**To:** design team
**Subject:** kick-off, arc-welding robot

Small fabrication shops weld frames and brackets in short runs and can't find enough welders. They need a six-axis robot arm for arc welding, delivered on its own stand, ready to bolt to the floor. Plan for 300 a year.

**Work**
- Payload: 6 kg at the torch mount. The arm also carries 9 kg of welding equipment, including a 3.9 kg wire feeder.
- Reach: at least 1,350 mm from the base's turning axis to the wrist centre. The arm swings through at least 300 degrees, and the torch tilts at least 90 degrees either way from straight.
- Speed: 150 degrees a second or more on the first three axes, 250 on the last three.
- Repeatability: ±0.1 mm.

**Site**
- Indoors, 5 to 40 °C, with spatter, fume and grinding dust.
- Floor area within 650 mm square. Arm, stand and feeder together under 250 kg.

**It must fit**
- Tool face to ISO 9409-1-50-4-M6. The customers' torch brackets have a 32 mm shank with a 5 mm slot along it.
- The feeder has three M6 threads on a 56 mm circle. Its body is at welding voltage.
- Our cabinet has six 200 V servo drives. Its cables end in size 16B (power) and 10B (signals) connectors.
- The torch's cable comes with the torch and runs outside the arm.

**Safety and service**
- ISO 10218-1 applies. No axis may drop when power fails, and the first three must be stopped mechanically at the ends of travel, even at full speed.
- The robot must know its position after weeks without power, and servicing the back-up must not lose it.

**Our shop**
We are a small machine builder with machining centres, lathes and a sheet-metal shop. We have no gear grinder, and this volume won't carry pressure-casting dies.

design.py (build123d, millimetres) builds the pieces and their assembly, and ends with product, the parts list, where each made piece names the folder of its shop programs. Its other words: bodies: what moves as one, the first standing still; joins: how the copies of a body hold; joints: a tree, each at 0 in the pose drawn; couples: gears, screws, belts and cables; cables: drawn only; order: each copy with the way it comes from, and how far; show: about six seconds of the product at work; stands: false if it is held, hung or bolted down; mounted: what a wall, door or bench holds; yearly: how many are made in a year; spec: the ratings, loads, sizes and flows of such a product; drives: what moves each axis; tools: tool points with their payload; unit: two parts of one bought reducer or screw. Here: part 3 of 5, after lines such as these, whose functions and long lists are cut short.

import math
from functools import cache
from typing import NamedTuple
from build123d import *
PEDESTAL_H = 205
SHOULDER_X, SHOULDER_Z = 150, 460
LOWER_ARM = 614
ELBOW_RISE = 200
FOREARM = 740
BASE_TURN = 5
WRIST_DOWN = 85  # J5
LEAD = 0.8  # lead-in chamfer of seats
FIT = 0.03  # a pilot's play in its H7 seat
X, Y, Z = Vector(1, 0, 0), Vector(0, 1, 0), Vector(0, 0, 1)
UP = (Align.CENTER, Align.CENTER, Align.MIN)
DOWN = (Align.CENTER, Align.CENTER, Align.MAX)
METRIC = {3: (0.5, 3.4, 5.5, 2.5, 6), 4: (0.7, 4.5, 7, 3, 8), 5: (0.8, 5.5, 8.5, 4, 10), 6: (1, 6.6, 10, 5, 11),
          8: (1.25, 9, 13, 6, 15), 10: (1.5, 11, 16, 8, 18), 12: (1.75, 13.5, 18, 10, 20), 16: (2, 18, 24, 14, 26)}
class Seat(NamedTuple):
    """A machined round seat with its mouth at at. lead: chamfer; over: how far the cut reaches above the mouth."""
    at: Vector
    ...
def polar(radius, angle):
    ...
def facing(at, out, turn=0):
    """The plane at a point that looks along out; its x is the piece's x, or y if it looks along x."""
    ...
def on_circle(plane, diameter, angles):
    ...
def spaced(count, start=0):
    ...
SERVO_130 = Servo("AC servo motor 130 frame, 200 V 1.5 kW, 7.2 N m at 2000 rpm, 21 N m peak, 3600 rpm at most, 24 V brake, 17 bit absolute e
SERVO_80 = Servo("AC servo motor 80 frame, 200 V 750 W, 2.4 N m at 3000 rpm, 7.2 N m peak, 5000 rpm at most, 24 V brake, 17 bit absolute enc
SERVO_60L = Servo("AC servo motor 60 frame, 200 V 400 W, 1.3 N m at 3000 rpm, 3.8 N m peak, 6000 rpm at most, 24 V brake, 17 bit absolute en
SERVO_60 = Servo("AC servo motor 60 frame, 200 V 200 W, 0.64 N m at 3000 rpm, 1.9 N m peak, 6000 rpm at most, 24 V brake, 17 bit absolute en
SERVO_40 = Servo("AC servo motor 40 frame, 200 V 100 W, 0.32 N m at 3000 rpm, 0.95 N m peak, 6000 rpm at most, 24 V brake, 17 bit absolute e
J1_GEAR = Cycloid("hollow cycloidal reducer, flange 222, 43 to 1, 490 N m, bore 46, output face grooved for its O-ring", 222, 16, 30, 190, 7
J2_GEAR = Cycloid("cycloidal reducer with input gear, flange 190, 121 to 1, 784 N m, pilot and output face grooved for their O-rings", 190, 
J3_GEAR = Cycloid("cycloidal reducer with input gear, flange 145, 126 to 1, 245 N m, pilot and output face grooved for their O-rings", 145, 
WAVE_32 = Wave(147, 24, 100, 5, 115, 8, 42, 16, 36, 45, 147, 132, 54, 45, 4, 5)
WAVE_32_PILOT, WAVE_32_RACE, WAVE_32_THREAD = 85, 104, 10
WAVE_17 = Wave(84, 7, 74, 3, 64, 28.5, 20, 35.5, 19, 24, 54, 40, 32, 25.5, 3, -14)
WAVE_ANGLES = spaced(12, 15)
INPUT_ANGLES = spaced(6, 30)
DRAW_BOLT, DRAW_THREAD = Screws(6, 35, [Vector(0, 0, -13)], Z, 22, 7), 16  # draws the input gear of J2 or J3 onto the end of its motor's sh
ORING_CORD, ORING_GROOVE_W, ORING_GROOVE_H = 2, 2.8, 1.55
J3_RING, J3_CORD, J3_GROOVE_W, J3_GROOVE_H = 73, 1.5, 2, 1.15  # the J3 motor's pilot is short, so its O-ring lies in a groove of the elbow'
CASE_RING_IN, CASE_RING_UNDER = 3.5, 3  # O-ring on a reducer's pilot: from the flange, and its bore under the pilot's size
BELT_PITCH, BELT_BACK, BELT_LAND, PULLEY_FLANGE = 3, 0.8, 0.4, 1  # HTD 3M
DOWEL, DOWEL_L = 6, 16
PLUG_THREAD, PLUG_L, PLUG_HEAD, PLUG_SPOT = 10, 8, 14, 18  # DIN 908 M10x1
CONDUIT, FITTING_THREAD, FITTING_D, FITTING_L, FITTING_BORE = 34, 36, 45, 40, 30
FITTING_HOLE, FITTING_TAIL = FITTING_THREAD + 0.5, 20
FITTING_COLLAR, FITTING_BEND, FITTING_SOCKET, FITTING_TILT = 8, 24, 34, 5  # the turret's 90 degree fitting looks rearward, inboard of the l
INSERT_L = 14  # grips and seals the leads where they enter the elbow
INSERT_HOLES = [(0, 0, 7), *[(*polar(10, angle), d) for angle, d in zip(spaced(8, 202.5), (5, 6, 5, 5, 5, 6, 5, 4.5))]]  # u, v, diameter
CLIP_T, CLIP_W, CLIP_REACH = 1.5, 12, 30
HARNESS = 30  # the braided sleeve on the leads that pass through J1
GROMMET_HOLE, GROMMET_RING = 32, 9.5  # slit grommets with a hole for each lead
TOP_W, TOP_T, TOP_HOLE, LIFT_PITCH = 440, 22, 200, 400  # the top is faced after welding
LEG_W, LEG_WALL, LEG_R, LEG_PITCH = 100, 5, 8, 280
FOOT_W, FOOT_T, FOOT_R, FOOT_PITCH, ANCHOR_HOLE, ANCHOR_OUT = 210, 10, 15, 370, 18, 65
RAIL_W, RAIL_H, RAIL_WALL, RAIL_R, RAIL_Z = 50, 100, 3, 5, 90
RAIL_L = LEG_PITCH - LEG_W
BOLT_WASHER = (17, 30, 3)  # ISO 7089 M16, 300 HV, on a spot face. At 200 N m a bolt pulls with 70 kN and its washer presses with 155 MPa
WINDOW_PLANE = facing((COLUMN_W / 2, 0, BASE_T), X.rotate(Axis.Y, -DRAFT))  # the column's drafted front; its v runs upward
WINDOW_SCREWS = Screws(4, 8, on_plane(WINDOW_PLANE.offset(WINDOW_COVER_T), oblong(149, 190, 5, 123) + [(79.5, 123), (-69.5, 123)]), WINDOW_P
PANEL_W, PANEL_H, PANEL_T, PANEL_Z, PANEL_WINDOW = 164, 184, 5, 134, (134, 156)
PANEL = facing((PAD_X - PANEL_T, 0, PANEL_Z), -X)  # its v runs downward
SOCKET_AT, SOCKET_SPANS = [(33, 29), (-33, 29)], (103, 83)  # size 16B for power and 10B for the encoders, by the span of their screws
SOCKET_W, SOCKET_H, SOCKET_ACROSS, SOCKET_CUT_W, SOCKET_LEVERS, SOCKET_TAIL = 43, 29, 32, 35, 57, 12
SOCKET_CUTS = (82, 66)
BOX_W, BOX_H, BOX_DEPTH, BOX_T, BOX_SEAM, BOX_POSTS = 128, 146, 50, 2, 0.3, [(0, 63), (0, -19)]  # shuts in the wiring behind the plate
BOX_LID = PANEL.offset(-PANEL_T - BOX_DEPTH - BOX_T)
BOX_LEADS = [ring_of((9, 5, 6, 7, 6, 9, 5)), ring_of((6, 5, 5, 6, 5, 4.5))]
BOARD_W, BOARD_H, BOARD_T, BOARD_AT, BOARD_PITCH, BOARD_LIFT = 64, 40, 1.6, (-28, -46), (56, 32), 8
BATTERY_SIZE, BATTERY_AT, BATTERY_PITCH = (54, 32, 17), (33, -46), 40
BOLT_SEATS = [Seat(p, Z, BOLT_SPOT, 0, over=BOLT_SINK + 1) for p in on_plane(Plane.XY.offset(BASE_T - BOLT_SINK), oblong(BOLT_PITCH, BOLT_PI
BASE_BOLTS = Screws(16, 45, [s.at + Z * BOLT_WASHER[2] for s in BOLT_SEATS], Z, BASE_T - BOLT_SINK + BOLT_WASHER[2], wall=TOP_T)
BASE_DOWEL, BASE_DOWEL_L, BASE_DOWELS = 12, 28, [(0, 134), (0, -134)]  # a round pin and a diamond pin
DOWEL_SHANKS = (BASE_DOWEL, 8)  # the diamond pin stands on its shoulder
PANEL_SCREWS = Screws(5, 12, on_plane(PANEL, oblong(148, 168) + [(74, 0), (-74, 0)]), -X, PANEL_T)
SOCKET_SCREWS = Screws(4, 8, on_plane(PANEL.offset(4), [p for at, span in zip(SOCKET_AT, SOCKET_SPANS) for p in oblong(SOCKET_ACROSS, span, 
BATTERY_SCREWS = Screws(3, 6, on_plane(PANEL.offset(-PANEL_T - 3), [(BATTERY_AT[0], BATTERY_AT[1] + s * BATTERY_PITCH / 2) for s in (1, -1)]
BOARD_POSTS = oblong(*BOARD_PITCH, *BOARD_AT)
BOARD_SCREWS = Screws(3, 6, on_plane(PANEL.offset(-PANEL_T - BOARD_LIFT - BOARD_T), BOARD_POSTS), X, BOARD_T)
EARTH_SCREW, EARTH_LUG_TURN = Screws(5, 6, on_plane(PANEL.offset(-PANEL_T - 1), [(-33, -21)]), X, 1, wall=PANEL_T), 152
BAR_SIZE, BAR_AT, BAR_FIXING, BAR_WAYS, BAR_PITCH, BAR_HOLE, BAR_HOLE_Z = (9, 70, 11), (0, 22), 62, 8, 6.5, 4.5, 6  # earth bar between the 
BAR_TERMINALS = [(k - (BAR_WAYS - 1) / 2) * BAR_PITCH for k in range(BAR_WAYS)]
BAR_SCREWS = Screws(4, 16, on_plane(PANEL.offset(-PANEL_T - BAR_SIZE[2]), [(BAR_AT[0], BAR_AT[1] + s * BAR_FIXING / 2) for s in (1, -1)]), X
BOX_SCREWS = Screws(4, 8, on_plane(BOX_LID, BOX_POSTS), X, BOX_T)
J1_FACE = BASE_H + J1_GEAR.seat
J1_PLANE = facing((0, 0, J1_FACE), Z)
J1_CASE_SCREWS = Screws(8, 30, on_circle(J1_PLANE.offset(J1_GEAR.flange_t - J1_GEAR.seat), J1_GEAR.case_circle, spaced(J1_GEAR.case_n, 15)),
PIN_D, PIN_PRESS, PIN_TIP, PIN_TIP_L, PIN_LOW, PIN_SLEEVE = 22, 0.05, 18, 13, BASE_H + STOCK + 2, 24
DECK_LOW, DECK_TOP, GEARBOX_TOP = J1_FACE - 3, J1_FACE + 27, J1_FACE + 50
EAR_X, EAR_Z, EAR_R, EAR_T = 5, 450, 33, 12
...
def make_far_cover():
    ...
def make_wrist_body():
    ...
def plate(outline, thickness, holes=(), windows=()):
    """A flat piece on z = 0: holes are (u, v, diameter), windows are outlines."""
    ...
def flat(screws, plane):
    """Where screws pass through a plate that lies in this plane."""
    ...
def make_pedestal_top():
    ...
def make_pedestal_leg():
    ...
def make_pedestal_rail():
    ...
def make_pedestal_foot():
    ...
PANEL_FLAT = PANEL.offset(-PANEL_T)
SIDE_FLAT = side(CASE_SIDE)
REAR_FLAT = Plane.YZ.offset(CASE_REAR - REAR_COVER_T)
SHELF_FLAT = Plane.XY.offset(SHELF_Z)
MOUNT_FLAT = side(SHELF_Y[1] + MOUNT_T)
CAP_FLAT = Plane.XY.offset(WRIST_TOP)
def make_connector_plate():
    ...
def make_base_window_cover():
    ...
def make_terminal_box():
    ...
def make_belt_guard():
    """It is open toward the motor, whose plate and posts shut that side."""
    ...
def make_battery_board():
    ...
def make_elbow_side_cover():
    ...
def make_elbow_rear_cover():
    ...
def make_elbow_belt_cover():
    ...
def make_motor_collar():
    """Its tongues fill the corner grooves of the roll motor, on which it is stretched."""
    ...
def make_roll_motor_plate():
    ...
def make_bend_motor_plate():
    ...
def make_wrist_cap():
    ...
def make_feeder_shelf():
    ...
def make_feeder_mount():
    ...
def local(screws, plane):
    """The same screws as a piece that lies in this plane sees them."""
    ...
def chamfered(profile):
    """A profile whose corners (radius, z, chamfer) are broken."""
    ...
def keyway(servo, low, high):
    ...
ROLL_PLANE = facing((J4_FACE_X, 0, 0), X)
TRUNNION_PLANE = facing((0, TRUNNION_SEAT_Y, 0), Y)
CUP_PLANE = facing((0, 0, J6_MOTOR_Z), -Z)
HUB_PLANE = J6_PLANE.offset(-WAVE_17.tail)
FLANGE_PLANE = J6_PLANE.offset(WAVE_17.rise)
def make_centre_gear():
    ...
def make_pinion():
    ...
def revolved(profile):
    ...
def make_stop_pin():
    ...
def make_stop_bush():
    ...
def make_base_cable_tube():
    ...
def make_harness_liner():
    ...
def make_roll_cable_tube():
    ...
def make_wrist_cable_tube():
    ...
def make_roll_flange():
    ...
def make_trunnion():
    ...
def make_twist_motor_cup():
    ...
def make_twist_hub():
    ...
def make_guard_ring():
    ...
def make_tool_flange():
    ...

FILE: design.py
def clamp_outline():
    """The round body with its lug, which points along x."""
    with BuildSketch() as outline:
        Circle(CLAMP_D / 2)
        with Locations((LUG_REACH / 2, 0)):
            RectangleRounded(LUG_REACH, LUG_W, 3)
        fillet([v for v in outline.vertices() if abs(math.hypot(v.X, v.Y) - CLAMP_D / 2) < 0.01 and v.X > 0 and abs(v.Y) > 1], 6)
    return outline.sketch.face()


CLAMP_FLAT = facing((0, 0, TOOL_Z), -Z, -LUG_ANGLE)
CLAMP_SEAT = Seat(Vector(0, 0, -CLAMP_SKIRT), -Z, FLANGE_PILOT, CLAMP_SKIRT, 0.5)


def make_torch_clamp():
    with BuildPart() as clamp:
        extrude(clamp_outline(), amount=LUG_H, dir=Z)
        extrude(clamp_outline(), amount=CLAMP_SKIRT, dir=-Z)
        Cylinder(CLAMP_D / 2, CLAMP_H, align=UP)
        bore(CLAMP_SEAT, Seat(Vector(0, 0, CLAMP_H), Z, CLAMP_BORE, CLAMP_H + 1, LEAD))
        clearance_holes(local(CLAMP_SCREWS, CLAMP_FLAT))
        dowel_hole(CLAMP_FLAT.to_local_coords(Vector(*FLANGE_PIN_AT, TOOL_Z)), -Z, FLANGE_PIN, FLANGE_PIN_L)
        cut(rod((0, 0, LUG_H / 2), X, 8, 0, LUG_REACH), rod((0, 0, LUG_H / 2), X, METRIC[8][1], CLAMP_SET_FROM, LUG_REACH + 1))
        cut(rod((0, 0, LUG_H / 2), -X, KEY_D - 0.02, 0, CLAMP_D))
    return clamp.part


def make_liner_post():
    with BuildPart() as post:
        add(revolved(POST))
        tapped_holes(POST_SCREW.seen_from((*POST_AT, SHELF_Z + SHELF_T)))
        cut(rod((0, 0, POST_EYE_Z), X, POST_EYE, -20, 20))
    return post.part


# ---------------------------------------------------------------- bought parts
@cache
def make_screw(m, length):
    _, _, head, key, _ = METRIC[m]
    with BuildPart() as screw:
        add(revolved([(0, -length), (0.4 * m, -length), (m / 2, 0.1 * m - length), (m / 2, 0), (head / 2, 0), (head / 2, 0.9 * m), (head / 2 - 0.1 * m, m), (0, m)]))
        with BuildSketch(Plane.XY.offset(m)):
            RegularPolygon(key / 2, 6, major_radius=False)
        extrude(amount=-0.55 * m, mode=Mode.SUBTRACT)
    return screw.part


def make_set_screw(m, length):
    with BuildPart() as screw:
        add(revolved([(0, -length), (0.35 * m, -length), (m / 2, 0.15 * m - length), (m / 2, 0), (0, 0)]))
        with BuildSketch():
            RegularPolygon(m / 4, 6, major_radius=False)
        extrude(amount=-0.4 * m, mode=Mode.SUBTRACT)
    return screw.part


def make_washer():
    return revolved([(WASHER_BORE / 2, -WASHER_T), (WASHER_D / 2, -WASHER_T), (WASHER_D / 2, 0), (WASHER_BORE / 2, 0)])


def make_base_washer():
    hole, d, thickness = BOLT_WASHER
    return revolved([(hole / 2, 0), (d / 2, 0), (d / 2, thickness), (hole / 2, thickness)])


def make_dowel(d, length):
    return revolved(chamfered([(0, 0), (d / 2, 0, 0.1 * d), (d / 2, length, 0.1 * d), (0, length)]))


def make_diamond_pin():
    """Its head bears on two lands only, across the line to the round pin."""
    shank, head, shoulder = DOWEL_SHANKS[1] / 2, BASE_DOWEL / 2, BASE_DOWEL_L / 2
    with BuildPart() as pin:
        add(revolved(chamfered([(0, 0), (shank, 0, 0.8), (shank, shoulder), (head, shoulder), (head, BASE_DOWEL_L, 1.2), (0, BASE_DOWEL_L)])))
        with BuildSketch(Plane.XY.offset(BASE_DOWEL_L / 2)):
            Circle(BASE_DOWEL)
            Polygon(*[polar(share * BASE_DOWEL, angle) for share, angle in zip((0.75, 0.42) * 2, spaced(4))], align=None, mode=Mode.SUBTRACT)
        extrude(amount=BASE_DOWEL_L / 2, mode=Mode.SUBTRACT)
    return pin.part


def make_oring(inner, cord=ORING_CORD):
    with BuildPart() as ring:
        Torus((inner + cord) / 2, cord / 2)
    return ring.part


def oring_groove(inner, cord=ORING_CORD, width=ORING_GROOVE_W, depth=ORING_GROOVE_H, plane=Plane.XY):
    return turned([((inner + cord + a * width) / 2, z) for a, z in ((-1, 1), (-1, -depth), (1, -depth), (1, 1))], plane)


def rotor_profile(s, play=0.0):
    """Shaft, magnet drum and brake disc."""
    r, drum, end = s.shaft / 2 + play, 0.24 * s.side + play, s.length - s.cap_l
    return [(0, s.shaft_l), (r, s.shaft_l), (r, -s.flange - 4 + play), (drum, -s.flange - 4 + play), (drum, -0.62 * end - play), (r, -0.62 * end - play), (r, -0.8 * end + play),
            (drum, -0.8 * end + play), (drum, -0.8 * end - 4 - play), (r, -0.8 * end - 4 - play), (r, -end - 6 - play), (0, -end - 6 - play)]


def plug_spots(s):
    """The middles of the power and brake plug and of the encoder plug."""
    return [Vector(s.side / 2 + s.plug / 2, 0, s.cap_l + 1.6 * s.plug - s.length), Vector(s.cap / 2 + s.plug / 2, 0, s.cap_l / 2 - s.length)]


def corner_groove(s):
    """The width of the grooves that lead to a motor's screws."""
    return METRIC[s.m][2] + 1.5


def make_servo_case(s):
    end, notch = s.length - s.cap_l, corner_groove(s)
    with BuildPart() as case:
        with BuildSketch():
            Rectangle(s.side, s.side)
            Circle(s.circle / 2 + notch / 2 + 0.5, mode=Mode.INTERSECT)
        extrude(amount=-end)
        with BuildSketch(Plane.XY.offset(-s.flange)):
            with PolarLocations(s.circle / 2 + notch / 2, 4, 45):
                SlotCenterToCenter(notch, notch)
        extrude(amount=-end, mode=Mode.SUBTRACT)
        for z in (-s.flange - 1, -0.68 * end):  # seams of the end shields
            with BuildSketch(Plane.XY.offset(z)):
                Rectangle(s.side + 2, s.side + 2)
                Rectangle(s.side - 1.6, s.side - 1.6, mode=Mode.SUBTRACT)
            extrude(amount=-1, mode=Mode.SUBTRACT)
        add(turned(chamfered([(0, -s.length), (s.cap / 2, -s.length, 0.05 * s.cap), (s.cap / 2, -end), (0, -end)])))
        add(turned(chamfered([(0, 0), ((s.pilot - FIT) / 2, 0), ((s.pilot - FIT) / 2, s.pilot_h, 0.5), (0, s.pilot_h)])))
        with Locations(*[p - X * 1.5 for p in plug_spots(s)]):
            Box(s.plug + 3, 1.5 * s.plug, s.plug)
        with PolarLocations(s.circle / 2, 4, 45):
            Cylinder(METRIC[s.m][1] / 2, s.flange, align=DOWN, mode=Mode.SUBTRACT)
        cut(turned(rotor_profile(s, 0.3)))
    return case.part


def make_servo_rotor(s):
    with BuildPart() as rotor:
        add(revolved(rotor_profile(s)))
        chamfer(rotor.faces().sort_by(Axis.Z)[-1].edges(), 0.5)
        with BuildSketch(Plane.YZ):
            with Locations((0, 0.66 * s.shaft_l)):
                SlotOverall(0.55 * s.shaft_l, s.key, rotation=90)
        extrude(amount=s.shaft / 2 + 0.42 * s.key)
        if s.side >= 80:
            cut(rod((0, 0, s.shaft_l), Z, DRAW_BOLT.m, -DRAW_THREAD, 0))
    return rotor.part


def carrier_profile(g, play=0.0):
    """The output carrier with the collars of its two main bearings."""
    r, low = (g.output - FIT) / 2 + play, 3 - g.length
    return [(0, play), (r - 0.5, play), (r, -0.5), (r, -12 + play), (r + 4, -12 + play), (r + 4, -22 - play), (r, -22 - play), (r, low + 16 + play), (r + 4, low + 16 + play),
            (r + 4, low + 6 - play), (r, low + 6 - play), (r, low - 20 * play), (0, low - 20 * play)]


def make_cycloid_case(g, sealed=False):
    with BuildPart() as case:
        add(revolved(chamfered([(0, -g.length), ((g.body - FIT) / 2, -g.length, LEAD), ((g.body - FIT) / 2, -g.seat), (g.flange / 2, -g.seat, 0.5), (g.flange / 2, g.flange_t - g.seat, 0.5),
                                (g.body / 2, g.flange_t - g.seat), (g.body / 2, -7, LEAD), (0, -7)])))
        cut(turned(carrier_profile(g, 0.3)))
        with PolarLocations(g.case_circle / 2, g.case_n, 15):
            Hole(METRIC[g.case_m][1] / 2, g.length)
        if sealed:
            cut(turned([(g.body / 2 - depth, way * ORING_GROOVE_W / 2 - g.seat - CASE_RING_IN) for depth, way in ((ORING_GROOVE_H, -1), (-1, -1), (-1, 1), (ORING_GROOVE_H, 1))]))
    return case.part


def input_profile(g, s):
    """The input gear, seated on the end of its motor's shaft, from the output face."""
    face = {J2_GEAR: J2_FACE_Y - J2_MOTOR.origin.Y, J3_GEAR: J3_FACE_Y - J3_MOTOR.origin.Y}[g]
    bore, mouth, end = s.shaft / 2 + 0.01, face + s.pilot_h + 5, face + s.shaft_l
    return [(0, end), (bore, end), (bore, mouth, 0.5), (bore + 6, mouth), (bore + 6, end + 3, 0.5), (9, end + 3), (9, -18), (13, -18), (13, -6, 1), (0, -6)]


def input_room(g, s):
    """The carrier's bore, through which that gear goes in with its motor."""
    (sleeve, top), teeth = input_profile(g, s)[4][:2], input_profile(g, s)[-2][0]
    return [(0, -g.length), (sleeve + 0.5, -g.length), (sleeve + 0.5, top + 0.5), (teeth + 0.5, top + 1.5), (teeth + 0.5, 1), (0, 1)]


def sleeve_profile(play=0.0):
    top = GEAR_LOW - J1_FACE
    return [(SLEEVE_BORE / 2, -J1_GEAR.length), (SLEEVE_D / 2 + play, -J1_GEAR.length), (SLEEVE_D / 2 + play, -30 - play), (SLEEVE_D / 2 + 5 + play, -30 - play), (SLEEVE_D / 2 + 5 + play, -15 + play),
            (SLEEVE_D / 2 + play, -15 + play), (SLEEVE_D / 2 + play, top), ((WHEEL_BORE - FIT) / 2, top), ((WHEEL_BORE - FIT) / 2, top + 8), (SLEEVE_BORE / 2, top + 8)]


CARRIER_THREAD = {J2_GEAR: 18, J3_GEAR: 15}


def make_cycloid_carrier(g, servo=None):
    with BuildPart() as carrier:
        add(revolved(carrier_profile(g)))
        cut(turned(input_room(g, servo)) if servo else turned([(0, -g.length), *sleeve_profile(0.3)[1:7], (0, GEAR_LOW - J1_FACE)]))
        with Locations(*[polar(g.output_circle / 2, a) for a in g.output_angles]):
            Hole(g.output_m / 2, CARRIER_THREAD[g]) if servo else Hole(METRIC[g.output_m][1] / 2, g.length)
        with Locations(polar(g.output_circle / 2, g.dowel_angle)):
            Hole((DOWEL - 0.02) / 2, DOWEL_L / 2)
        cut(oring_groove(g.oring))
        if not servo:
            for at, out, depth in J1_DRAIN:
                cut(rod(at, out, PLUG_THREAD, -PLUG_L - 2, 0), drilled(at, out, PLUG_THREAD - 1, depth))
    return carrier.part


def make_cycloid_input(g, s):
    profile = input_profile(g, s)
    with BuildPart() as gear:
        add(revolved(chamfered(profile)))
        cut(keyway(s, profile[2][1], profile[0][1]))
        clearance_holes(DRAW_BOLT)
    return gear.part


def make_cycloid_sleeve():
    with BuildPart() as sleeve:
        add(revolved(sleeve_profile()))
        with Locations((0, 0, GEAR_LOW - J1_FACE)):
            with PolarLocations(WHEEL_CIRCLE / 2, 6, INPUT_ANGLES[0]):
                Cylinder(WHEEL_SCREWS.m / 2, 13, align=DOWN, mode=Mode.SUBTRACT)
        bore(Seat(Z * -J1_GEAR.length, -Z, SEAL_OD, SEAL_SEAT, LEAD))
    return sleeve.part


def make_shaft_seal():
    """The air side lies on z = 0, the sprung lip looks up into the grease."""
    r, room = J1_TUBE_D / 2, (SEAL_OD - J1_TUBE_D) / 2
    ring = [(0.93, 0), (1, 0.1), (1, 0.9), (0.93, 1), (0.76, 1), (0.72, 0.95), (0.72, 0.28)]
    lip = [(0.3, 0.28), (0.25, 0.42), (0.4, 0.6), (0.4, 0.76), (0.3, 0.95), (0.23, 0.95), (0, 0.72), (0.2, 0.28), (0.22, 0)]
    return revolved([(r + a * room, b * SEAL_W) for a, b in ring] + [(r + a * SEAL_W, b * SEAL_W) for a, b in lip])


def wave_output_profile(w, play=0.0):
    r = (w.output - FIT) / 2 + play
    return [(w.shaft / 2 + 0.4 - play, 2.3 - play), (r + 2, 2.3 - play), (r + 2, 9 + play), (r, 9 + play), (r, w.rise - 0.4), (r - 0.4, w.rise), (w.shaft / 2 + 0.4 - play, w.rise)]


def wave_input_profile(w, play=0.0):
    """The hollow shaft with its wave generator."""
    r, cam = w.shaft / 2 + play, 0.32 * w.body + play
    return [(w.bore / 2, -w.tail), (w.input / 2, -w.tail), (w.input / 2, -w.depth - 0.4), (r, -w.depth - 0.4), (r, w.cam - play), (cam, w.cam - play), (cam, w.cam + 8 + play), (r, w.cam + 8 + play), (r, w.rise - 1.5), (w.bore / 2, w.rise - 1.5)]


CUP_THREADS = [p + Z * CUP_SCREWS.grip for p in local(CUP_SCREWS, J6_PLANE).spots]


def make_wave_housing(w, motor_holes=False):
    with BuildPart() as housing:
        add(revolved(chamfered([(0, -w.depth), ((w.body - FIT) / 2, -w.depth, LEAD), ((w.body - FIT) / 2, 0), (w.flange / 2, 0), (w.flange / 2, w.flange_t), ((w.body - FIT) / 2, w.flange_t), ((w.body - FIT) / 2, w.rise - 3, LEAD), (0, w.rise - 3)])))
        cut(turned(wave_output_profile(w, 0.3)), turned([(0, -w.tail), *wave_input_profile(w, 0.4)[3:9], (0, w.rise)]))
        with PolarLocations(w.circle / 2, len(WAVE_ANGLES), WAVE_ANGLES[0]):
            Hole(METRIC[w.m][1] / 2, w.depth)
        if motor_holes:
            bore(Seat(Z * -w.depth, -Z, CUP_SPIGOT, CUP_SPIGOT_H + 0.5, 0.3))
            cut(*[rod(p, Z, CUP_SCREWS.m, 0, 6.5) for p in CUP_THREADS])
    return housing.part


def make_wave_output(w):
    with BuildPart() as output:
        add(revolved(wave_output_profile(w)))
        with Locations((0, 0, w.rise)):
            with PolarLocations(w.output_circle / 2, len(WAVE_ANGLES), WAVE_ANGLES[0]):
                Hole(w.m / 2, 7)
    return output.part


def roll_race_profile(play=0.0):
    """The inner race of J4's crossed roller bearing, on the reducer's body."""
    low, r = WAVE_32.rise - WAVE_32.flange_t - 0.5, WAVE_32_RACE / 2 + play
    return [(r, low), (r, low + 5 - play), (r + 4, low + 5 - play), (r + 4, low + 14 + play), (r, low + 14 + play), (r, low + 18 + play), (0, low + 18 + play)]


J4_CASE_THREADS = on_circle(Plane.XY, WAVE_32.circle, WAVE_ANGLES)


def make_roll_reducer_housing():
    w, race, pilot = WAVE_32, roll_race_profile(), (WAVE_32_PILOT - FIT) / 2
    with BuildPart() as housing:
        add(revolved(chamfered([(0, -w.depth), (pilot, -w.depth, LEAD), (pilot, 0), (w.body / 2, 0, 0.5), (w.body / 2, race[0][1]), *race])))
        cut(turned([(0, -w.tail), *wave_input_profile(w, 0.4)[3:9], (0, w.rise)]))
        cut(*[rod(p, Z, w.m, 0, WAVE_32_THREAD) for p in J4_CASE_THREADS])
    return housing.part


def make_roll_reducer_output():
    w, r = WAVE_32, (WAVE_32.flange - FIT) / 2
    with BuildPart() as output:
        add(revolved(chamfered([(w.shaft / 2 + 0.4, w.rise - w.flange_t), (r, w.rise - w.flange_t, 0.5), (r, w.rise, 0.5), (w.shaft / 2 + 0.4, w.rise)])))
        cut(turned([(0, 0), *roll_race_profile(0.3)]))
        with PolarLocations(w.output_circle / 2, len(WAVE_ANGLES), WAVE_ANGLES[0]):
            Cylinder(METRIC[w.m][1] / 2, w.rise, align=UP, mode=Mode.SUBTRACT)
    return output.part


def make_wave_input(w):
    with BuildPart() as shaft:
        add(revolved(wave_input_profile(w)))
        with Locations((0, 0, -w.tail)):
            with PolarLocations(w.input_circle / 2, 6, INPUT_ANGLES[0]):
                Hole(w.input_m / 2, w.tail - w.depth - 0.4)
    return shaft.part


def pitch_radius(teeth):
    return teeth * BELT_PITCH / math.tau


def toothed_rim(teeth, width):
    """An HTD 3M rim between two flanges, from z = 0."""
    r = pitch_radius(teeth) - BELT_LAND
    with BuildPart() as rim:
        with BuildSketch(Plane.XY.offset(PULLEY_FLANGE)):
            Circle(r)
            with PolarLocations(r - 0.3, teeth):
                Circle(0.98, mode=Mode.SUBTRACT)
        extrude(amount=width + 1)
        with Locations((0, 0, 0), (0, 0, width + 1 + PULLEY_FLANGE)):
            Cylinder(r + 2, PULLEY_FLANGE, align=UP)
    return rim.part


def make_reducer_pulley(teeth, width, w):
    with BuildPart() as pulley:
        add(toothed_rim(teeth, width))
        add(turned([(w.input / 2 + 0.015, 0), (w.input / 2 + 0.015, -2), (w.input / 2 + 3, -2), (w.input / 2 + 3, 0)]))
        with Locations((0, 0, width + 3)):
            CounterBoreHole(w.bore / 2, (w.input_circle + METRIC[w.input_m][4] + 1) / 2, PULLEY_SINK)
            with PolarLocations(w.input_circle / 2, 6, INPUT_ANGLES[0]):
                Hole(METRIC[w.input_m][1] / 2, width + 3)
    return pulley.part


def make_motor_pulley(teeth, width):
    with BuildPart() as pulley:
        add(toothed_rim(teeth, width))
        Cylinder(PULLEY_HUB / 2, PULLEY_HUB_L, align=DOWN)
        Hole(SERVO_60.shaft / 2 + 0.01)
        cut(keyway(SERVO_60, -PULLEY_HUB_L, width + 3), rod((0, 0, -PULLEY_HUB_L / 2), Y, 4, 0, PULLEY_HUB))
    return pulley.part


def make_belt(n1, n2, span, width):
    """Round the first pulley at the origin and the second on +x; its teeth are drawn on the free runs only"""
    wheels = [(0, 0, pitch_radius(n1)), (span, 0, pitch_radius(n2))]
    lean = math.asin((wheels[0][2] - wheels[1][2]) / span)
    land, run = wheels[0][2] - BELT_LAND, span * math.cos(lean)
    teeth = [(land * math.sin(lean) + s * math.cos(lean), way * (land * math.cos(lean) - s * math.sin(lean))) for way in (1, -1) for s in range(12, int(run) - 10, BELT_PITCH)]
    with BuildPart() as belt:
        with BuildSketch():
            add(wrap(wheels, -BELT_BACK))
            add(wrap(wheels, BELT_LAND), mode=Mode.SUBTRACT)
            with Locations(*teeth):
                Circle(0.95)
        extrude(amount=width / 2, both=True)
    return belt.part


def make_bearing_ring(inner, outer):
    return revolved(chamfered([(inner / 2, 0, 0.3), (outer / 2, 0, 0.3), (outer / 2, BEARING_W, 0.3), (inner / 2, BEARING_W, 0.3)]))


def make_grease_plug():
    with BuildPart() as plug:
        add(revolved(chamfered([(0, -PLUG_L), (PLUG_THREAD / 2, -PLUG_L, 0.6), (PLUG_THREAD / 2, 0), (PLUG_HEAD / 2, 0), (PLUG_HEAD / 2, 3, 0.5), (0, 3)])))
        with BuildSketch(Plane.XY.offset(3)):
            RegularPolygon(2.5, 6, major_radius=False)
        extrude(amount=-5, mode=Mode.SUBTRACT)
    return plug.part


def make_sleeve(bore, outside, length):
    """Drawn at its free size: its bore is stretched over a stop's pin or bush."""
    r = (bore - 0.5) / 2
    return revolved([(r, 0), (outside / 2, 0), (outside / 2, length), (r, length)])


def make_buffer():
    stud = J2_BUFFERS[0]
    return revolved(chamfered([(0, -stud.length), (stud.m / 2, -stud.length, 0.8), (stud.m / 2, 0), (BUFFER_D / 2, 0), (BUFFER_D / 2, BUFFER_H, 1.5), (0, BUFFER_H)]))


def make_conduit_fitting():
    r, mouth = FITTING_D / 2, CONDUIT / 2 + 0.3
    return revolved(chamfered([(FITTING_BORE / 2, -FITTING_TAIL, 1), (FITTING_THREAD / 2, -FITTING_TAIL), (FITTING_THREAD / 2, 0), (r + 1, 0), (r + 1, 8, 1), (r - 1.5, 8), (r - 1.5, 16), (r, 16, 1), (r, FITTING_L, 2), (mouth, FITTING_L), (mouth, 6), (FITTING_BORE / 2, 6)]))


ANGLE_SOCKET = facing((-FITTING_BEND, 0, FITTING_COLLAR + FITTING_BEND), -X)


def make_angle_fitting():
    r, way, mouth = FITTING_D / 2, FITTING_BORE / 2, CONDUIT / 2 + 0.3
    with BuildPart() as fitting:
        add(revolved(chamfered([(way, -FITTING_TAIL, 1), (FITTING_THREAD / 2, -FITTING_TAIL), (FITTING_THREAD / 2, 0), (r + 1, 0), (r + 1, FITTING_COLLAR, 1), (way, FITTING_COLLAR)])))
        with BuildSketch(Plane.XY.offset(FITTING_COLLAR)):
            Circle(way + 4)
            Circle(way, mode=Mode.SUBTRACT)
        revolve(axis=Axis((-FITTING_BEND, 0, FITTING_COLLAR), -Y), revolution_arc=90)
        add(turned(chamfered([(way, 0), (r, 0, 1), (r, FITTING_SOCKET, 2), (mouth, FITTING_SOCKET), (mouth, 3), (way, 3)]), ANGLE_SOCKET))
    return fitting.part


def make_sealing_insert():
    """Drawn at its free size, a little over the fitting's bore."""
    return plate(Face(Wire.make_circle(FITTING_BORE / 2 + 0.7)), INSERT_L, INSERT_HOLES)

def make_lead_grip():
    """Drawn at its free size, a little over the tube's bore."""
    return plate(Face(Wire.make_circle(J5_TUBE_BORE / 2 + 1)), GRIP_L, [(*polar(GRIP_R, angle), d) for angle, d in GRIP_LEADS])


def make_lock_nut():
    with BuildPart() as nut:
        with BuildSketch():
            RegularPolygon(20.5, 6, major_radius=False)
            Circle(FITTING_THREAD / 2, mode=Mode.SUBTRACT)
        extrude(amount=6)
    return nut.part


def make_p_clip(d=CONDUIT, reach=CLIP_REACH, m=6):
    eye = (-reach, d / 2 + CLIP_T)
    with BuildPart() as clip:
        with BuildSketch(Plane.XZ):
            with Locations(eye):
                Circle(d / 2 + CLIP_T)
            Polygon((-reach, 0), (m, 0), (m, CLIP_T), (d / 4 - reach, CLIP_T), (d / 4 - reach, 4), (-reach, 4), align=None)
            with Locations(eye):
                Circle(d / 2, mode=Mode.SUBTRACT)
        extrude(amount=CLIP_W / 2, both=True)
        Hole(METRIC[m][1] / 2)
    return clip.part


def make_grommet(leads, sheet):
    r = GROMMET_HOLE / 2
    with BuildPart() as grommet:
        add(revolved([(0, -3), (r + 2.5, -3), (r + 2.5, 0), (r, 0), (r, sheet), (r + 2.5, sheet), (r + 2.5, sheet + 3), (0, sheet + 3)]))
        for u, v, d in leads:
            with Locations((u, v)):
                Hole(d / 2)
    return grommet.part


def make_wrist_connector():
    """The socket on its foot, with the plug latched in below it."""
    width, length, height = CONNECTOR
    with BuildPart() as connector:
        extrude(rounded(panel(width, length / 2 + 11, 2, 0, length / 4 + 5.5)), amount=CONNECTOR_FOOT, dir=Z)
        extrude(rounded(panel(width, length / 2, 2, 0, length / 4)), amount=height, dir=Z)
        extrude(rounded(panel(width - 3, length, 2), Plane.XY.offset(CONNECTOR_FOOT)), amount=height - CONNECTOR_FOOT - 1.5, dir=Z)
        with Locations((0, -3, height - 2)):  # latch
            Box(6, 16, 4, align=UP)
        with Locations(*CONNECTOR_HOLES):
            Hole(METRIC[CONNECTOR_SCREWS.m][1] / 2)
    return connector.part


COUPLING_EYES = [(0, way * COUPLING_PITCH / 2, COUPLING_D / 2 + COUPLING_WALL) for way in (1, -1)]


def make_coupling():
    """A plug and its socket, mated, along z."""
    r, end = COUPLING_D / 2, COUPLING_L / 2
    return revolved([(0, -end), (r - 3, -end), (r, 8 - end), (r, 8), (r - 1, 8), (r - 1, 9), (r, 9), (r, end - 8), (r - 3, end), (0, end)])


def make_coupling_clip():
    with BuildPart() as clip:
        with BuildSketch(Plane.YZ):
            Rectangle(COUPLING_PITCH, COUPLING_SCREW.grip, align=(Align.CENTER, Align.MIN))
            with Locations(*[eye[1:] for eye in COUPLING_EYES]):
                Circle(COUPLING_D / 2 + COUPLING_WALL - 0.2)
                Circle(COUPLING_D / 2, mode=Mode.SUBTRACT)
        extrude(amount=CLIP_W / 2, both=True)
        Hole(METRIC[COUPLING_SCREW.m][1] / 2)
    return clip.part


def make_socket(which):
    """A size B housing with its insert and two latch levers: 0 power, 1 encoders."""
    span = SOCKET_SPANS[which]
    with BuildPart() as socket:
        extrude(rounded(panel(span + 10, SOCKET_W, 4)), amount=4, dir=Z)
        extrude(rounded(panel(span - 10, SOCKET_W, 4)), amount=SOCKET_H, dir=Z)
        with Locations((0, 0, SOCKET_H - 12)):
            with GridLocations(span - 44, SOCKET_LEVERS - 3, 2, 2):  # the levers' arms on their pivots
                Box(22, 3, 20)
            with GridLocations(span - 50, 1, 2, 1):
                Cylinder(3, SOCKET_LEVERS - 3, rotation=(90, 0, 0))
        extrude(rounded(panel(span - 16, SOCKET_W - 6, 2), Plane.XY.offset(SOCKET_H)), amount=8, dir=-Z, mode=Mode.SUBTRACT)
        extrude(rounded(panel(SOCKET_CUTS[which] - 8, SOCKET_CUT_W - 4, 2)), amount=SOCKET_TAIL, dir=-Z)
        with Locations((0, 0, SOCKET_H - 8)):
            with GridLocations(*((6.5, 6.5, 10, 4), (6, 4.5, 7, 6))[which]):
                Hole(1.2, 6)
        with GridLocations(span, SOCKET_ACROSS, 2, 2):
            Hole(METRIC[4][1] / 2)
    return socket.part


def make_battery_pack():
    with BuildPart() as pack:
        extrude(rounded(panel(*BATTERY_SIZE[:2], 4)), amount=BATTERY_SIZE[2], dir=Z)
        extrude(rounded(panel(12, BATTERY_PITCH + 8, 3)), amount=3, dir=Z)
        with GridLocations(1, BATTERY_PITCH, 1, 2):
            Hole(METRIC[3][1] / 2)
    return pack.part


def make_standoff(m, length, thread=PANEL_T):
    with BuildPart() as standoff:
        with BuildSketch():
            RegularPolygon(METRIC[m][2] / 2, 6, major_radius=False)
        extrude(amount=length)
        Cylinder(m / 2, thread, align=DOWN)
        with Locations((0, 0, length)):
            Hole(m / 2, 2 * m)
    return standoff.part


def make_earth_lug():
    with BuildPart() as lug:
        Cylinder(5, 1, align=UP)
        with Locations((-9, 0, 0)):
            Box(10, 4, 1, align=UP)
        with Locations((-12, 0, 0)):
            Box(6, 4, 4, align=UP)
        Hole(2.65)
    return lug.part


def make_earth_bar():
    """A brass bar with a cross hole and a clamping screw for each wire."""
    with BuildPart() as bar:
        Box(*BAR_SIZE, align=UP)
        with Locations(*[(0, v, BAR_HOLE_Z) for v in BAR_TERMINALS]):
            Cylinder(BAR_HOLE / 2, BAR_SIZE[0], rotation=(0, 90, 0), mode=Mode.SUBTRACT)
        with Locations(*[(0, v, BAR_SIZE[2]) for v in BAR_TERMINALS]):
            Cylinder(2.7, 3, align=UP)
        with Locations(*[(0, v, BAR_SIZE[2] + 3) for v in BAR_TERMINALS]):
            Box(6, 1, 1.2, align=DOWN, mode=Mode.SUBTRACT)
        with GridLocations(1, BAR_FIXING, 1, 2):
            Hole(METRIC[BAR_SCREWS.m][1] / 2)
    return bar.part


FEEDER_PLANE = facing((FEEDER_X, SHELF_Y[1], FEEDER_Z), -Y)
BRUSH_SPOTS = [(-24, -6), (30, -6)]


def make_wire_feeder():
    """Pancake motor and gear case; its rollers lie inside."""
    r, length = FEEDER_R, FEEDER_L
    with BuildPart() as feeder:
        add(revolved(chamfered([(0, 0), (r - 24, 0, 2), (r - 24, 22), (r - 14, 26), (r - 5, length - 38), (r - 5, length - 30), (r, length - 30, 1.5), (r, length - 18, 1.5), (r - 4, length - 18),
                                (r - 4, length - 8, 3), (r - 12, length - 8), (r - 12, length, 4), (0, length)])))
        for angle in (20, 140, 260):  # bosses of the case screws
            add(rod((*polar(r - 20, angle), 0), Z, 16, 2, 40))
        extrude(rounded(panel(44, 42, 2, r - 26, 30)), amount=16, dir=Z)  # square lug of the gear case
        with Locations((0, -32, length)):  # terminal cover
            Box(44, 26, 12)
        for spot in BRUSH_SPOTS:  # brush caps
            add(turned(chamfered([(0, 0), (9, 0), (9, 9, 2), (0, 9)]), Plane((*spot, length))))
        add(turned(chamfered([(0, -3), (4, -3), (4, 2), (11, 2), (11, 16, 2), (0, 16)]), facing((0, r, length - 24), Y)))  # pressure knob
        add(turned(chamfered([(0, -4), (5, -4), (5, 9, 1), (0, 9)]), facing((0, -r, length - 24), -Y)))  # lug of the case's clamp
        cut(*[rod(p + Z * MOUNT_GRIP, Z, FEEDER_SCREWS.m, 0, 13) for p in local(FEEDER_SCREWS, FEEDER_PLANE).spots])
    return feeder.part


FLOOR = Rot(0, 0, BASE_TURN)
QUARTERS = [FLOOR * Rot(0, 0, 90 * k) for k in range(4)]
TURRET = Pos(0, 0, PEDESTAL_H)
BASE = TURRET * FLOOR
ARM = TURRET * Pos(SHOULDER_X, 0, SHOULDER_Z)
ELBOW = ARM * Pos(0, 0, LOWER_ARM)
FORE = ELBOW * Pos(FOREARM, 0, ELBOW_RISE)
WRIST = FORE * Rot(0, WRIST_DOWN - 90, 0)
J1_INPUT = TURRET * Rot(0, 0, J1_MOTOR_ANGLE)
J6_INPUT = WRIST * Rot(0, 0, -90)
PINION = TURRET * Pos(J1_MOTOR.origin.X, J1_MOTOR.origin.Y, GEAR_LOW - 1) * Rot(0, 0, -J1_MOTOR_ANGLE)
J4_SERVO = ELBOW * J4_MOTOR.location * Rot(0, 0, 180)
J4_PULLEY = J4_SERVO * Pos(0, 0, J4_BELT_X - J4_BELT_W / 2 - 1.5 - J4_MOTOR.origin.X)
J5_PULLEY = FORE * J5_MOTOR.location * Pos(0, 0, J5_BELT_Y - J5_BELT_W / 2 - 1.5 - FAR_RIM)
SET_SCREW = facing((0, SERVO_60.shaft / 2 + 6, -PULLEY_HUB_L / 2), Y).location
ORING_LIES, MOTOR_RING_LIES = Pos(0, 0, -ORING_GROOVE_H / 2), Pos(0, 0, ORING_GROOVE_H / 2)
ANGLE_FITTING = TURRET * facing(EAR_HOLE.at, -Y, FITTING_TILT).location
DECK_CLIP_PLACE = TURRET * facing(DECK_CLIP.at, -Y, DECK_CLIP_TILT).location
BUNDLE_CLIP_PLACE = FORE * facing(BUNDLE_CLIP, -Y, 90).location
STOP_PLACE = ARM * facing(STOP_SEATS[0].at, Y).location
J5_TUBE = WRIST * J5_TUBE_PLANE.location
CLAMP = WRIST * CLAMP_FLAT.location


def inside_panel(spot):
    return PANEL_FLAT.location * Pos(*spot) * Rot(180, 0, 0)


BOARD = BASE * inside_panel(BOARD_AT) * Pos(0, 0, BOARD_LIFT) * Rot(0, 0, 180)  # its battery headers lie toward the pack
EARTH_LUG = BASE * inside_panel(flat(EARTH_SCREW, PANEL)[0]) * Rot(0, 0, EARTH_LUG_TURN)
EARTH_BAR = BASE * inside_panel(BAR_AT)


def each(part, places):
    return [place * part for place in places]


def fitted(link, s):
    return each(make_screw(s.m, s.length), [link * facing(p, s.out).location for p in s.spots])


if __name__ == "__main__":
    assembly = Compound(children=[
        FLOOR * Pos(0, 0, PEDESTAL_H - TOP_T) * make_pedestal_top(),  # Pedestal top-1
        *each(make_pedestal_leg(), [turn * Pos(LEG_PITCH / 2, LEG_PITCH / 2, FOOT_T) for turn in QUARTERS]),  # Pedestal leg
        *each(make_pedestal_foot(), [turn * Pos(FOOT_PITCH / 2, FOOT_PITCH / 2, 0) for turn in QUARTERS]),  # Pedestal foot
        *each(make_pedestal_rail(), [turn * facing((LEG_PITCH / 2, RAIL_L / 2, RAIL_Z), -Y).location for turn in QUARTERS]),  # Pedestal rail
        BASE * make_base(),  # Base-1
        BASE * Pos(*BASE_DOWELS[0], -BASE_DOWEL_L / 2) * make_dowel(BASE_DOWEL, BASE_DOWEL_L),  # Base dowel-1
        BASE * Pos(*BASE_DOWELS[1], -BASE_DOWEL_L / 2) * make_diamond_pin(),  # Base diamond pin-1
        *each(make_base_washer(), [BASE * Pos(s.at) for s in BOLT_SEATS]),  # Base washer
        *fitted(BASE, BASE_BOLTS),  # Base bolt
        BASE * PANEL_FLAT.location * make_connector_plate(),  # Connector plate-1
        *fitted(BASE, PANEL_SCREWS),  # Connector plate screw
        BASE * WINDOW_PLANE.location * make_base_window_cover(),  # Base window cover-1
        *fitted(BASE, WINDOW_SCREWS),  # Base window cover screw
        BASE * PANEL.location * Pos(*SOCKET_AT[0]) * Rot(0, 0, 90) * make_socket(0),  # Power socket-1
        BASE * PANEL.location * Pos(*SOCKET_AT[1]) * Rot(0, 0, 90) * make_socket(1),  # Encoder socket-1
        *fitted(BASE, SOCKET_SCREWS),  # Socket screw
        *each(make_standoff(BOARD_SCREWS.m, BOARD_LIFT), [BASE * inside_panel(p) for p in BOARD_POSTS]),  # Board standoff
        BOARD * make_battery_board(),  # Battery board-1
        *fitted(BASE, BOARD_SCREWS),  # Board screw
        BASE * inside_panel(BATTERY_AT) * make_battery_pack(),  # Battery pack-1
        *fitted(BASE, BATTERY_SCREWS),  # Battery screw
        EARTH_LUG * make_earth_lug(),  # Earth lug-1
        *fitted(BASE, EARTH_SCREW),  # Earth screw
        EARTH_BAR * make_earth_bar(),  # Earth bar-1
        *fitted(BASE, BAR_SCREWS),  # Earth bar screw
        *each(make_standoff(BOX_SCREWS.m, BOX_DEPTH), [BASE * inside_panel(p) for p in BOX_POSTS]),  # Box standoff
        BASE * BOX_LID.location * make_terminal_box(),  # Terminal box-1
        *fitted(BASE, BOX_SCREWS),  # Box screw
        BASE * BOX_LID.location * Pos(*SOCKET_AT[0]) * make_grommet(BOX_LEADS[0], BOX_T),  # Power grommet-1
        BASE * BOX_LID.location * Pos(*SOCKET_AT[1]) * make_grommet(BOX_LEADS[1], BOX_T),  # Encoder grommet-1
        BASE * J1_PLANE.location * make_cycloid_case(J1_GEAR),  # J1 reducer case-1
        TURRET * J1_PLANE.location * make_cycloid_carrier(J1_GEAR),  # J1 reducer carrier-1
        TURRET * J1_PLANE.location * ORING_LIES * make_oring(J1_GEAR.oring),  # J1 output seal-1
        TURRET * J1_PLANE.location * Pos(dowel_spot(J1_GEAR, Plane.XY) - Z * DOWEL_L / 2) * make_dowel(DOWEL, DOWEL_L),  # J1 dowel-1
        *fitted(BASE, J1_CASE_SCREWS),  # J1 case screw
        J1_INPUT * J1_PLANE.location * make_cycloid_sleeve(),  # J1 reducer input-1
        J1_INPUT * J1_PLANE.offset(SEAL_SEAT - SEAL_W - J1_GEAR.length).location * make_shaft_seal(),  # J1 shaft seal-1
        J1_INPUT * Pos(0, 0, GEAR_LOW) * make_centre_gear(),  # Centre gear-1
        *fitted(J1_INPUT, WHEEL_SCREWS),  # Centre gear screw
        TURRET * make_turret(),  # Turret-1
        TURRET * Pos(0, 0, GEARBOX_TOP - J1_TUBE_L) * make_base_cable_tube(),  # Base cable tube-1
        TURRET * Pos(0, 0, GEARBOX_TOP) * make_harness_liner(),  # Harness liner-1
        TURRET * facing(HARNESS_CLIP, Y).location * make_p_clip(HARNESS),  # Harness clip-1
        *fitted(TURRET, HARNESS_SCREW),  # Harness clip screw
        *fitted(TURRET, J1_OUTPUT_SCREWS),  # J1 output screw
        TURRET * Pos(*PIN_SPOT, PIN_LOW) * make_stop_pin(),  # Stop pin-1
        TURRET * Pos(*PIN_SPOT, PIN_LOW) * make_sleeve(PIN_TIP, PIN_SLEEVE, PIN_TIP_L),  # Stop sleeve-1
        *each(make_buffer(), [TURRET * facing(s.spots[0], s.out).location for s in J2_BUFFERS]),  # J2 buffer
        TURRET * J1_MOTOR.location * make_servo_case(SERVO_130),  # J1 motor-1
        TURRET * J1_MOTOR.location * make_servo_rotor(SERVO_130),  # J1 motor rotor-1
        TURRET * J1_MOTOR.location * MOTOR_RING_LIES * make_oring(SERVO_130.pilot),  # J1 motor seal-1
        PINION * make_pinion(),  # Pinion-1
        PINION * facing((0, SERVO_130.shaft / 2 + 8, PINION_SET), Y).location * make_set_screw(5, 8),  # Pinion set screw-1
        *fitted(TURRET, J1_MOTOR_SCREWS),  # J1 motor screw
        *each(make_grease_plug(), [TURRET * facing(at, out).location for at, out, _ in TURRET_PORTS]),  # Turret grease plug
        *each(make_grease_plug(), [TURRET * J1_PLANE.location * facing(at, out).location for at, out, _ in J1_DRAIN]),  # J1 drain plug
        TURRET * J2_PLANE.location * Pos(0, 0, -J2_GEAR.seat - CASE_RING_IN) * make_oring(J2_GEAR.body - CASE_RING_UNDER),  # J2 case seal-1
        TURRET * J2_PLANE.location * make_cycloid_case(J2_GEAR, sealed=True),  # J2 reducer case-1
        TURRET * J2_PLANE.location * make_cycloid_carrier(J2_GEAR, SERVO_130),  # J2 reducer carrier-1
        TURRET * J2_PLANE.location * ORING_LIES * make_oring(J2_GEAR.oring),  # J2 output seal-1
        TURRET * J2_PLANE.location * Pos(dowel_spot(J2_GEAR, Plane.XY) - Z * DOWEL_L / 2) * make_dowel(DOWEL, DOWEL_L),  # J2 dowel-1
        TURRET * J2_PLANE.location * Rot(0, 0, 180) * make_cycloid_input(J2_GEAR, SERVO_130),  # J2 input gear-1
        *fitted(TURRET * J2_PLANE.location, DRAW_BOLT),  # J2 draw bolt
        *fitted(TURRET, J2_CASE_SCREWS),  # J2 case screw
        TURRET * J2_MOTOR.location * make_servo_case(SERVO_130),  # J2 motor-1
        TURRET * J2_MOTOR.location * make_servo_rotor(SERVO_130),  # J2 motor rotor-1
        TURRET * J2_MOTOR.location * MOTOR_RING_LIES * make_oring(SERVO_130.pilot),  # J2 motor seal-1
        *fitted(TURRET, J2_MOTOR_SCREWS),  # J2 motor screw
        ANGLE_FITTING * make_angle_fitting(),  # Turret conduit fitting-1
        TURRET * facing(EAR_HOLE.at + Y * EAR_T, Y).location * make_lock_nut(),  # Turret lock nut-1
        DECK_CLIP_PLACE * make_p_clip(),  # Deck clip-1
        *fitted(TURRET, DECK_CLIP_SCREW),  # Deck clip screw
        ARM * make_lower_arm(),  # Lower arm-1
        *fitted(ARM, J2_OUTPUT_SCREWS),  # J2 output screw
        *fitted(ARM, J3_OUTPUT_SCREWS),  # J3 output screw
        *each(make_grease_plug(), [ARM * facing(at, out).location for at, out, _ in ARM_PORTS]),  # Arm grease plug
        *each(make_p_clip(), [ARM * facing(p, -Y).location for p in CLIP_SEATS]),  # Conduit clip
        *fitted(ARM, CLIP_SCREWS),  # Clip screw
        STOP_PLACE * Pos(0, 0, -STOP_SINK) * make_stop_bush(),  # Stop bush-1
        STOP_PLACE * make_sleeve(STOP_D, STOP_SLEEVE, STOP_H - STOP_SINK),  # J3 stop sleeve-1
        *fitted(ARM, STOP_SCREW),  # Stop screw
        ELBOW * make_elbow_housing(),  # Elbow housing-1
        ELBOW * J3_PLANE.location * Pos(0, 0, -J3_GEAR.seat - CASE_RING_IN) * make_oring(J3_GEAR.body - CASE_RING_UNDER),  # J3 case seal-1
        ELBOW * J3_PLANE.location * make_cycloid_case(J3_GEAR, sealed=True),  # J3 reducer case-1
        ELBOW * J3_PLANE.location * make_cycloid_carrier(J3_GEAR, SERVO_80),  # J3 reducer carrier-1
        ELBOW * J3_PLANE.location * ORING_LIES * make_oring(J3_GEAR.oring),  # J3 output seal-1
        ELBOW * J3_PLANE.location * Pos(dowel_spot(J3_GEAR, Plane.XY) - Z * DOWEL_L / 2) * make_dowel(DOWEL, DOWEL_L),  # J3 dowel-1
        ELBOW * J3_PLANE.location * Rot(0, 0, 135) * make_cycloid_input(J3_GEAR, SERVO_80),  # J3 input gear-1
        *fitted(ELBOW * J3_PLANE.location, DRAW_BOLT),  # J3 draw bolt
        *fitted(ELBOW, J3_CASE_SCREWS),  # J3 case screw
        ELBOW * J3_MOTOR.location * make_servo_case(SERVO_80),  # J3 motor-1
        ELBOW * J3_MOTOR.location * make_servo_rotor(SERVO_80),  # J3 motor rotor-1
        ELBOW * J3_MOTOR.location * Pos(0, 0, J3_GROOVE_H / 2) * make_oring(J3_RING, J3_CORD),  # J3 motor seal-1
        *fitted(ELBOW, J3_MOTOR_SCREWS),  # J3 motor screw
        *each(make_grease_plug(), [ELBOW * facing(at, out).location for at, out, _ in ELBOW_PORTS]),  # Elbow grease plug
        ELBOW * J4_FIXED.location * make_roll_reducer_housing(),  # J4 reducer housing-1
        ELBOW * J4_PLANE.location * make_roll_reducer_output(),  # J4 reducer output-1
        ELBOW * J4_PLANE.location * make_wave_input(WAVE_32),  # J4 reducer input-1
        *fitted(ELBOW, J4_CASE_SCREWS),  # J4 case screw
        ELBOW * J4_WHEEL_PLANE.location * make_reducer_pulley(J4_WHEEL, J4_BELT_W, WAVE_32),  # J4 reducer pulley-1
        *fitted(ELBOW, J4_WHEEL_SCREWS),  # J4 pulley screw
        J4_SERVO * make_servo_case(SERVO_60L),  # J4 motor-1
        J4_SERVO * make_servo_rotor(SERVO_60L),  # J4 motor rotor-1
        ELBOW * J4_MOTOR.location * make_roll_motor_plate(),  # Roll motor plate-1
        *fitted(ELBOW, J4_MOTOR_SCREWS),  # J4 motor screw
        *fitted(ELBOW, J4_PLATE_SCREWS),  # J4 plate screw
        J4_PULLEY * make_motor_pulley(J4_PINION, J4_BELT_W),  # J4 motor pulley-1
        J4_PULLEY * SET_SCREW * make_set_screw(4, 6),  # J4 set screw-1
        ELBOW * facing((J4_BELT_X, 0, ELBOW_RISE), X, J4_BELT_ANGLE).location * make_belt(J4_WHEEL, J4_PINION, J4_SPAN, J4_BELT_W),  # J4 belt-1
        *each(make_standoff(BELT_GUARD_POSTS.m, BELT_GUARD_POST, POST_THREAD), [ELBOW * facing(p, -X).location for p in BELT_GUARD_POSTS.spots]),  # Guard standoff
        ELBOW * BELT_GUARD_LID.location * make_belt_guard(),  # Belt guard-1
        *fitted(ELBOW, BELT_GUARD_SCREWS),  # Belt guard screw
        ELBOW * facing((BELT_GUARD_X, 0, ELBOW_RISE), X).location * make_grommet(ROLL_LEADS, BOX_T),  # Roll grommet-1
        ELBOW * REAR_FLAT.location * make_elbow_rear_cover(),  # Elbow rear cover-1
        ELBOW * REAR_FLAT.location * make_elbow_belt_cover(),  # Elbow belt cover-1
        ELBOW * REAR_FLAT.location * Pos(*REAR_GROMMET) * make_grommet(REAR_LEADS, REAR_COVER_T),  # Grommet-1
        ELBOW * J4_MOTOR.offset(REAR_FLAT.origin.X - COLLAR_T - J4_MOTOR.origin.X).location * make_motor_collar(),  # Motor collar-1
        ELBOW * CONNECTOR_PLANES[0].location * make_wrist_connector(),  # Wrist connector-1
        ELBOW * CONNECTOR_PLANES[1].location * make_wrist_connector(),  # Wrist encoder connector-1
        *fitted(ELBOW, CONNECTOR_SCREWS),  # Connector screw
        *fitted(ELBOW, REAR_COVER_SCREWS),  # Rear cover screw
        ELBOW * SIDE_FLAT.location * make_elbow_side_cover(),  # Elbow side cover-1

        *fitted(ELBOW, SIDE_COVER_SCREWS),  # Side cover screw
        ELBOW * SIDE_FLAT.location * Pos(*GLAND_AT, SIDE_COVER_T) * make_conduit_fitting(),  # Elbow conduit fitting-1
        ELBOW * SIDE_FLAT.location * Pos(*GLAND_AT, SIDE_COVER_T - FITTING_TAIL) * make_sealing_insert(),  # Sealing insert-1
        ELBOW * SIDE_FLAT.location * Pos(*GLAND_AT, -6) * Rot(0, 0, 30) * make_lock_nut(),  # Elbow lock nut-1
        ELBOW * SHELF_FLAT.location * make_feeder_shelf(),  # Feeder shelf-1
        *fitted(ELBOW, SHELF_SCREWS),  # Shelf screw
        ELBOW * Pos(*POST_AT, SHELF_Z + SHELF_T) * make_liner_post(),  # Liner post-1
        *fitted(ELBOW, POST_SCREW),  # Post screw
        ELBOW * MOUNT_FLAT.location * make_feeder_mount(),  # Feeder mount-1
        *fitted(ELBOW, MOUNT_SCREWS),  # Mount screw
        ELBOW * FEEDER_PLANE.location * make_wire_feeder(),  # Wire feeder-1
        *fitted(ELBOW, FEEDER_SCREWS),  # Feeder screw
        *each(make_washer(), [ELBOW * facing(p, Y).location for p in MOUNT_SCREWS.spots]),  # Mount washer
        *each(make_washer(), [ELBOW * facing(p, Y).location for p in FEEDER_SCREWS.spots]),  # Feeder washer
        FORE * ROLL_PLANE.location * make_roll_flange(),  # Roll flange-1
        *fitted(FORE, J4_OUTPUT_SCREWS),  # J4 output screw
        FORE * ROLL_PLANE.offset(ROLL_T).location * make_roll_cable_tube(),  # Roll cable tube-1
        *each(make_dowel(DOWEL, DOWEL_L), [FORE * facing(p, X).offset(-DOWEL_L / 2).location for p in ROOT_DOWELS]),  # Root dowel
        FORE * make_forearm(),  # Forearm-1
        BUNDLE_CLIP_PLACE * make_p_clip(BUNDLE, BUNDLE_REACH, BUNDLE_SCREW.m),  # Lead clip-1
        *fitted(FORE, BUNDLE_SCREW),  # Lead clip screw
        FORE * J5_PLANE.location * make_wave_housing(WAVE_17),  # J5 reducer housing-1
        WRIST * J5_PLANE.location * make_wave_output(WAVE_17),  # J5 reducer output-1
        FORE * J5_PLANE.location * make_wave_input(WAVE_17),  # J5 reducer input-1
        *fitted(FORE, J5_CASE_SCREWS),  # J5 case screw
        FORE * J5_WHEEL_PLANE.location * make_reducer_pulley(J5_WHEEL, J5_BELT_W, WAVE_17),  # J5 reducer pulley-1
        *fitted(FORE, J5_WHEEL_SCREWS),  # J5 pulley screw
        FORE * J5_MOTOR.location * make_servo_case(SERVO_60),  # J5 motor-1
        FORE * J5_MOTOR.location * make_servo_rotor(SERVO_60),  # J5 motor rotor-1
        FORE * J5_MOTOR.location * make_bend_motor_plate(),  # Bend motor plate-1
        *fitted(FORE, J5_MOTOR_SCREWS),  # J5 motor screw
        *fitted(FORE, J5_PLATE_SCREWS),  # J5 plate screw
        J5_PULLEY * make_motor_pulley(J5_PINION, J5_BELT_W),  # J5 motor pulley-1
        J5_PULLEY * SET_SCREW * make_set_screw(4, 6),  # J5 set screw-1
        FORE * facing((0, J5_BELT_Y, 0), -Y, J5_BELT_ANGLE).location * make_belt(J5_WHEEL, J5_PINION, J5_SPAN, J5_BELT_W),  # J5 belt-1
        FORE * TRUNNION_PLANE.location * make_trunnion(),  # Trunnion-1
        *fitted(FORE, TRUNNION_SCREWS),  # Trunnion screw
        FORE * facing((0, WRIST_NEAR, 0), Y).location * make_bearing_ring(BEARING_IN, BEARING_IN + 5.6),  # Bearing inner ring-1
        FORE * facing((0, WRIST_NEAR, 0), Y).location * make_bearing_ring(BEARING_OUT - 6, BEARING_OUT),  # Bearing outer ring-1
        FORE * COUPLING_PLANE.location * make_coupling_clip(),  # Coupling clip-1
        FORE * COUPLING_PLANE.location * facing(COUPLING_EYES[0], X).location * make_coupling(),  # J6 coupling-1
        FORE * COUPLING_PLANE.location * facing(COUPLING_EYES[1], X).location * make_coupling(),  # J6 encoder coupling-1
        *fitted(FORE, COUPLING_SCREW),  # Coupling screw
        FORE * make_near_cover(),  # Near cover-1
        *fitted(FORE, NEAR_LID_SCREWS),  # Near cover screw
        FORE * make_far_cover(),  # Far cover-1
        *fitted(FORE, FAR_LID_SCREWS),  # Far cover screw
        WRIST * make_wrist_body(),  # Wrist body-1
        *fitted(WRIST, J5_OUTPUT_SCREWS),  # J5 output screw
        J5_TUBE * make_wrist_cable_tube(),  # Wrist cable tube-1
        J5_TUBE * Pos(0, 0, J5_TUBE_LIP) * make_lead_grip(),  # Lead grip-1
        WRIST * CAP_FLAT.location * make_wrist_cap(),  # Wrist cap-1
        *fitted(WRIST, CAP_SCREWS),  # Cap screw
        WRIST * J6_MOTOR.location * make_servo_case(SERVO_40),  # J6 motor-1
        WRIST * J6_MOTOR.location * make_servo_rotor(SERVO_40),  # J6 motor rotor-1
        WRIST * CUP_PLANE.location * make_twist_motor_cup(),  # Twist motor cup-1
        *fitted(WRIST, J6_MOTOR_SCREWS),  # J6 motor screw
        *fitted(WRIST, CUP_SCREWS),  # Cup screw
        J6_INPUT * HUB_PLANE.location * make_twist_hub(),  # Twist hub-1
        *fitted(J6_INPUT, HUB_SCREWS),  # Hub screw
        J6_INPUT * HUB_PLANE.location * facing((-SERVO_40.shaft / 2 - 5, 0, HUB_SET), -X).location * make_set_screw(3, 5),  # Hub set screw-1
        WRIST * J6_PLANE.location * make_wave_housing(WAVE_17, True),  # J6 reducer housing-1
        WRIST * J6_PLANE.location * make_wave_output(WAVE_17),  # J6 reducer output-1
        J6_INPUT * J6_PLANE.location * make_wave_input(WAVE_17),  # J6 reducer input-1
        WRIST * J6_PLANE.location * make_guard_ring(),  # Guard ring-1
        *fitted(WRIST, J6_CASE_SCREWS),  # J6 case screw
        WRIST * FLANGE_PLANE.location * make_tool_flange(),  # Tool flange-1
        *fitted(WRIST, J6_OUTPUT_SCREWS),  # J6 output screw
        WRIST * Pos(*FLANGE_PIN_AT, TOOL_Z - FLANGE_PIN_L / 2) * make_dowel(FLANGE_PIN, FLANGE_PIN_L),  # Flange pin-1
        CLAMP * make_torch_clamp(),  # Torch clamp-1
        *fitted(WRIST, CLAMP_SCREWS),  # Clamp screw
        CLAMP * facing((CLAMP_BORE / 2 + 12, 0, LUG_H / 2), X).location * make_set_screw(8, 12),  # Torch set screw-1
        CLAMP * facing((KEY_IN - CLAMP_BORE / 2, 0, LUG_H / 2), -X).location * make_dowel(KEY_D, KEY_L),  # Torch key-1
    ])


# ---------------------------------------------------------------- the list of pieces
BLUE, BLACK, URETHANE = "#4538dc paint", "#22261f paint", "#4538dc plastic"


def made(folder, material, finish):
    return {"folder": folder, "material": material, "finish": finish}


def tapped(spots, way, m, depth, male=False, pitch=None):
    return [{"male": male, "d": m, "pitch": pitch or METRIC[m][0], "from": tuple(p), "to": tuple(p + way * depth)} for p in spots]


def unit(title, grams, finish, threads=None, material="steel"):
    return {"bought": title, "material": material, "finish": finish, "grams": round(grams), **({"threads": threads} if threads else {})}


def screws(s, finish=None):
    return {"bought": f"ISO4762 M{s.m}x{s.length}", **({"finish": finish} if finish else {})}


def oring(inner, cord=ORING_CORD):
    return {"bought": f"ORING {inner}x{cord}", "material": "rubber NBR"}


def motor(s, share, finish, threads=None):
    return unit(s.title, share * s.grams, finish, threads)


def shaft_thread(s):
    return tapped([Z * s.shaft_l], -Z, DRAW_BOLT.m, DRAW_THREAD)


def standoff(m, length, grams, thread=PANEL_T):
    return unit(f"hexagon standoff M{m} x {length}, male and female", grams, "brass", tapped([Z * length], -Z, m, 2 * m) + tapped([Vector()], -Z, m, thread, True), "brass")
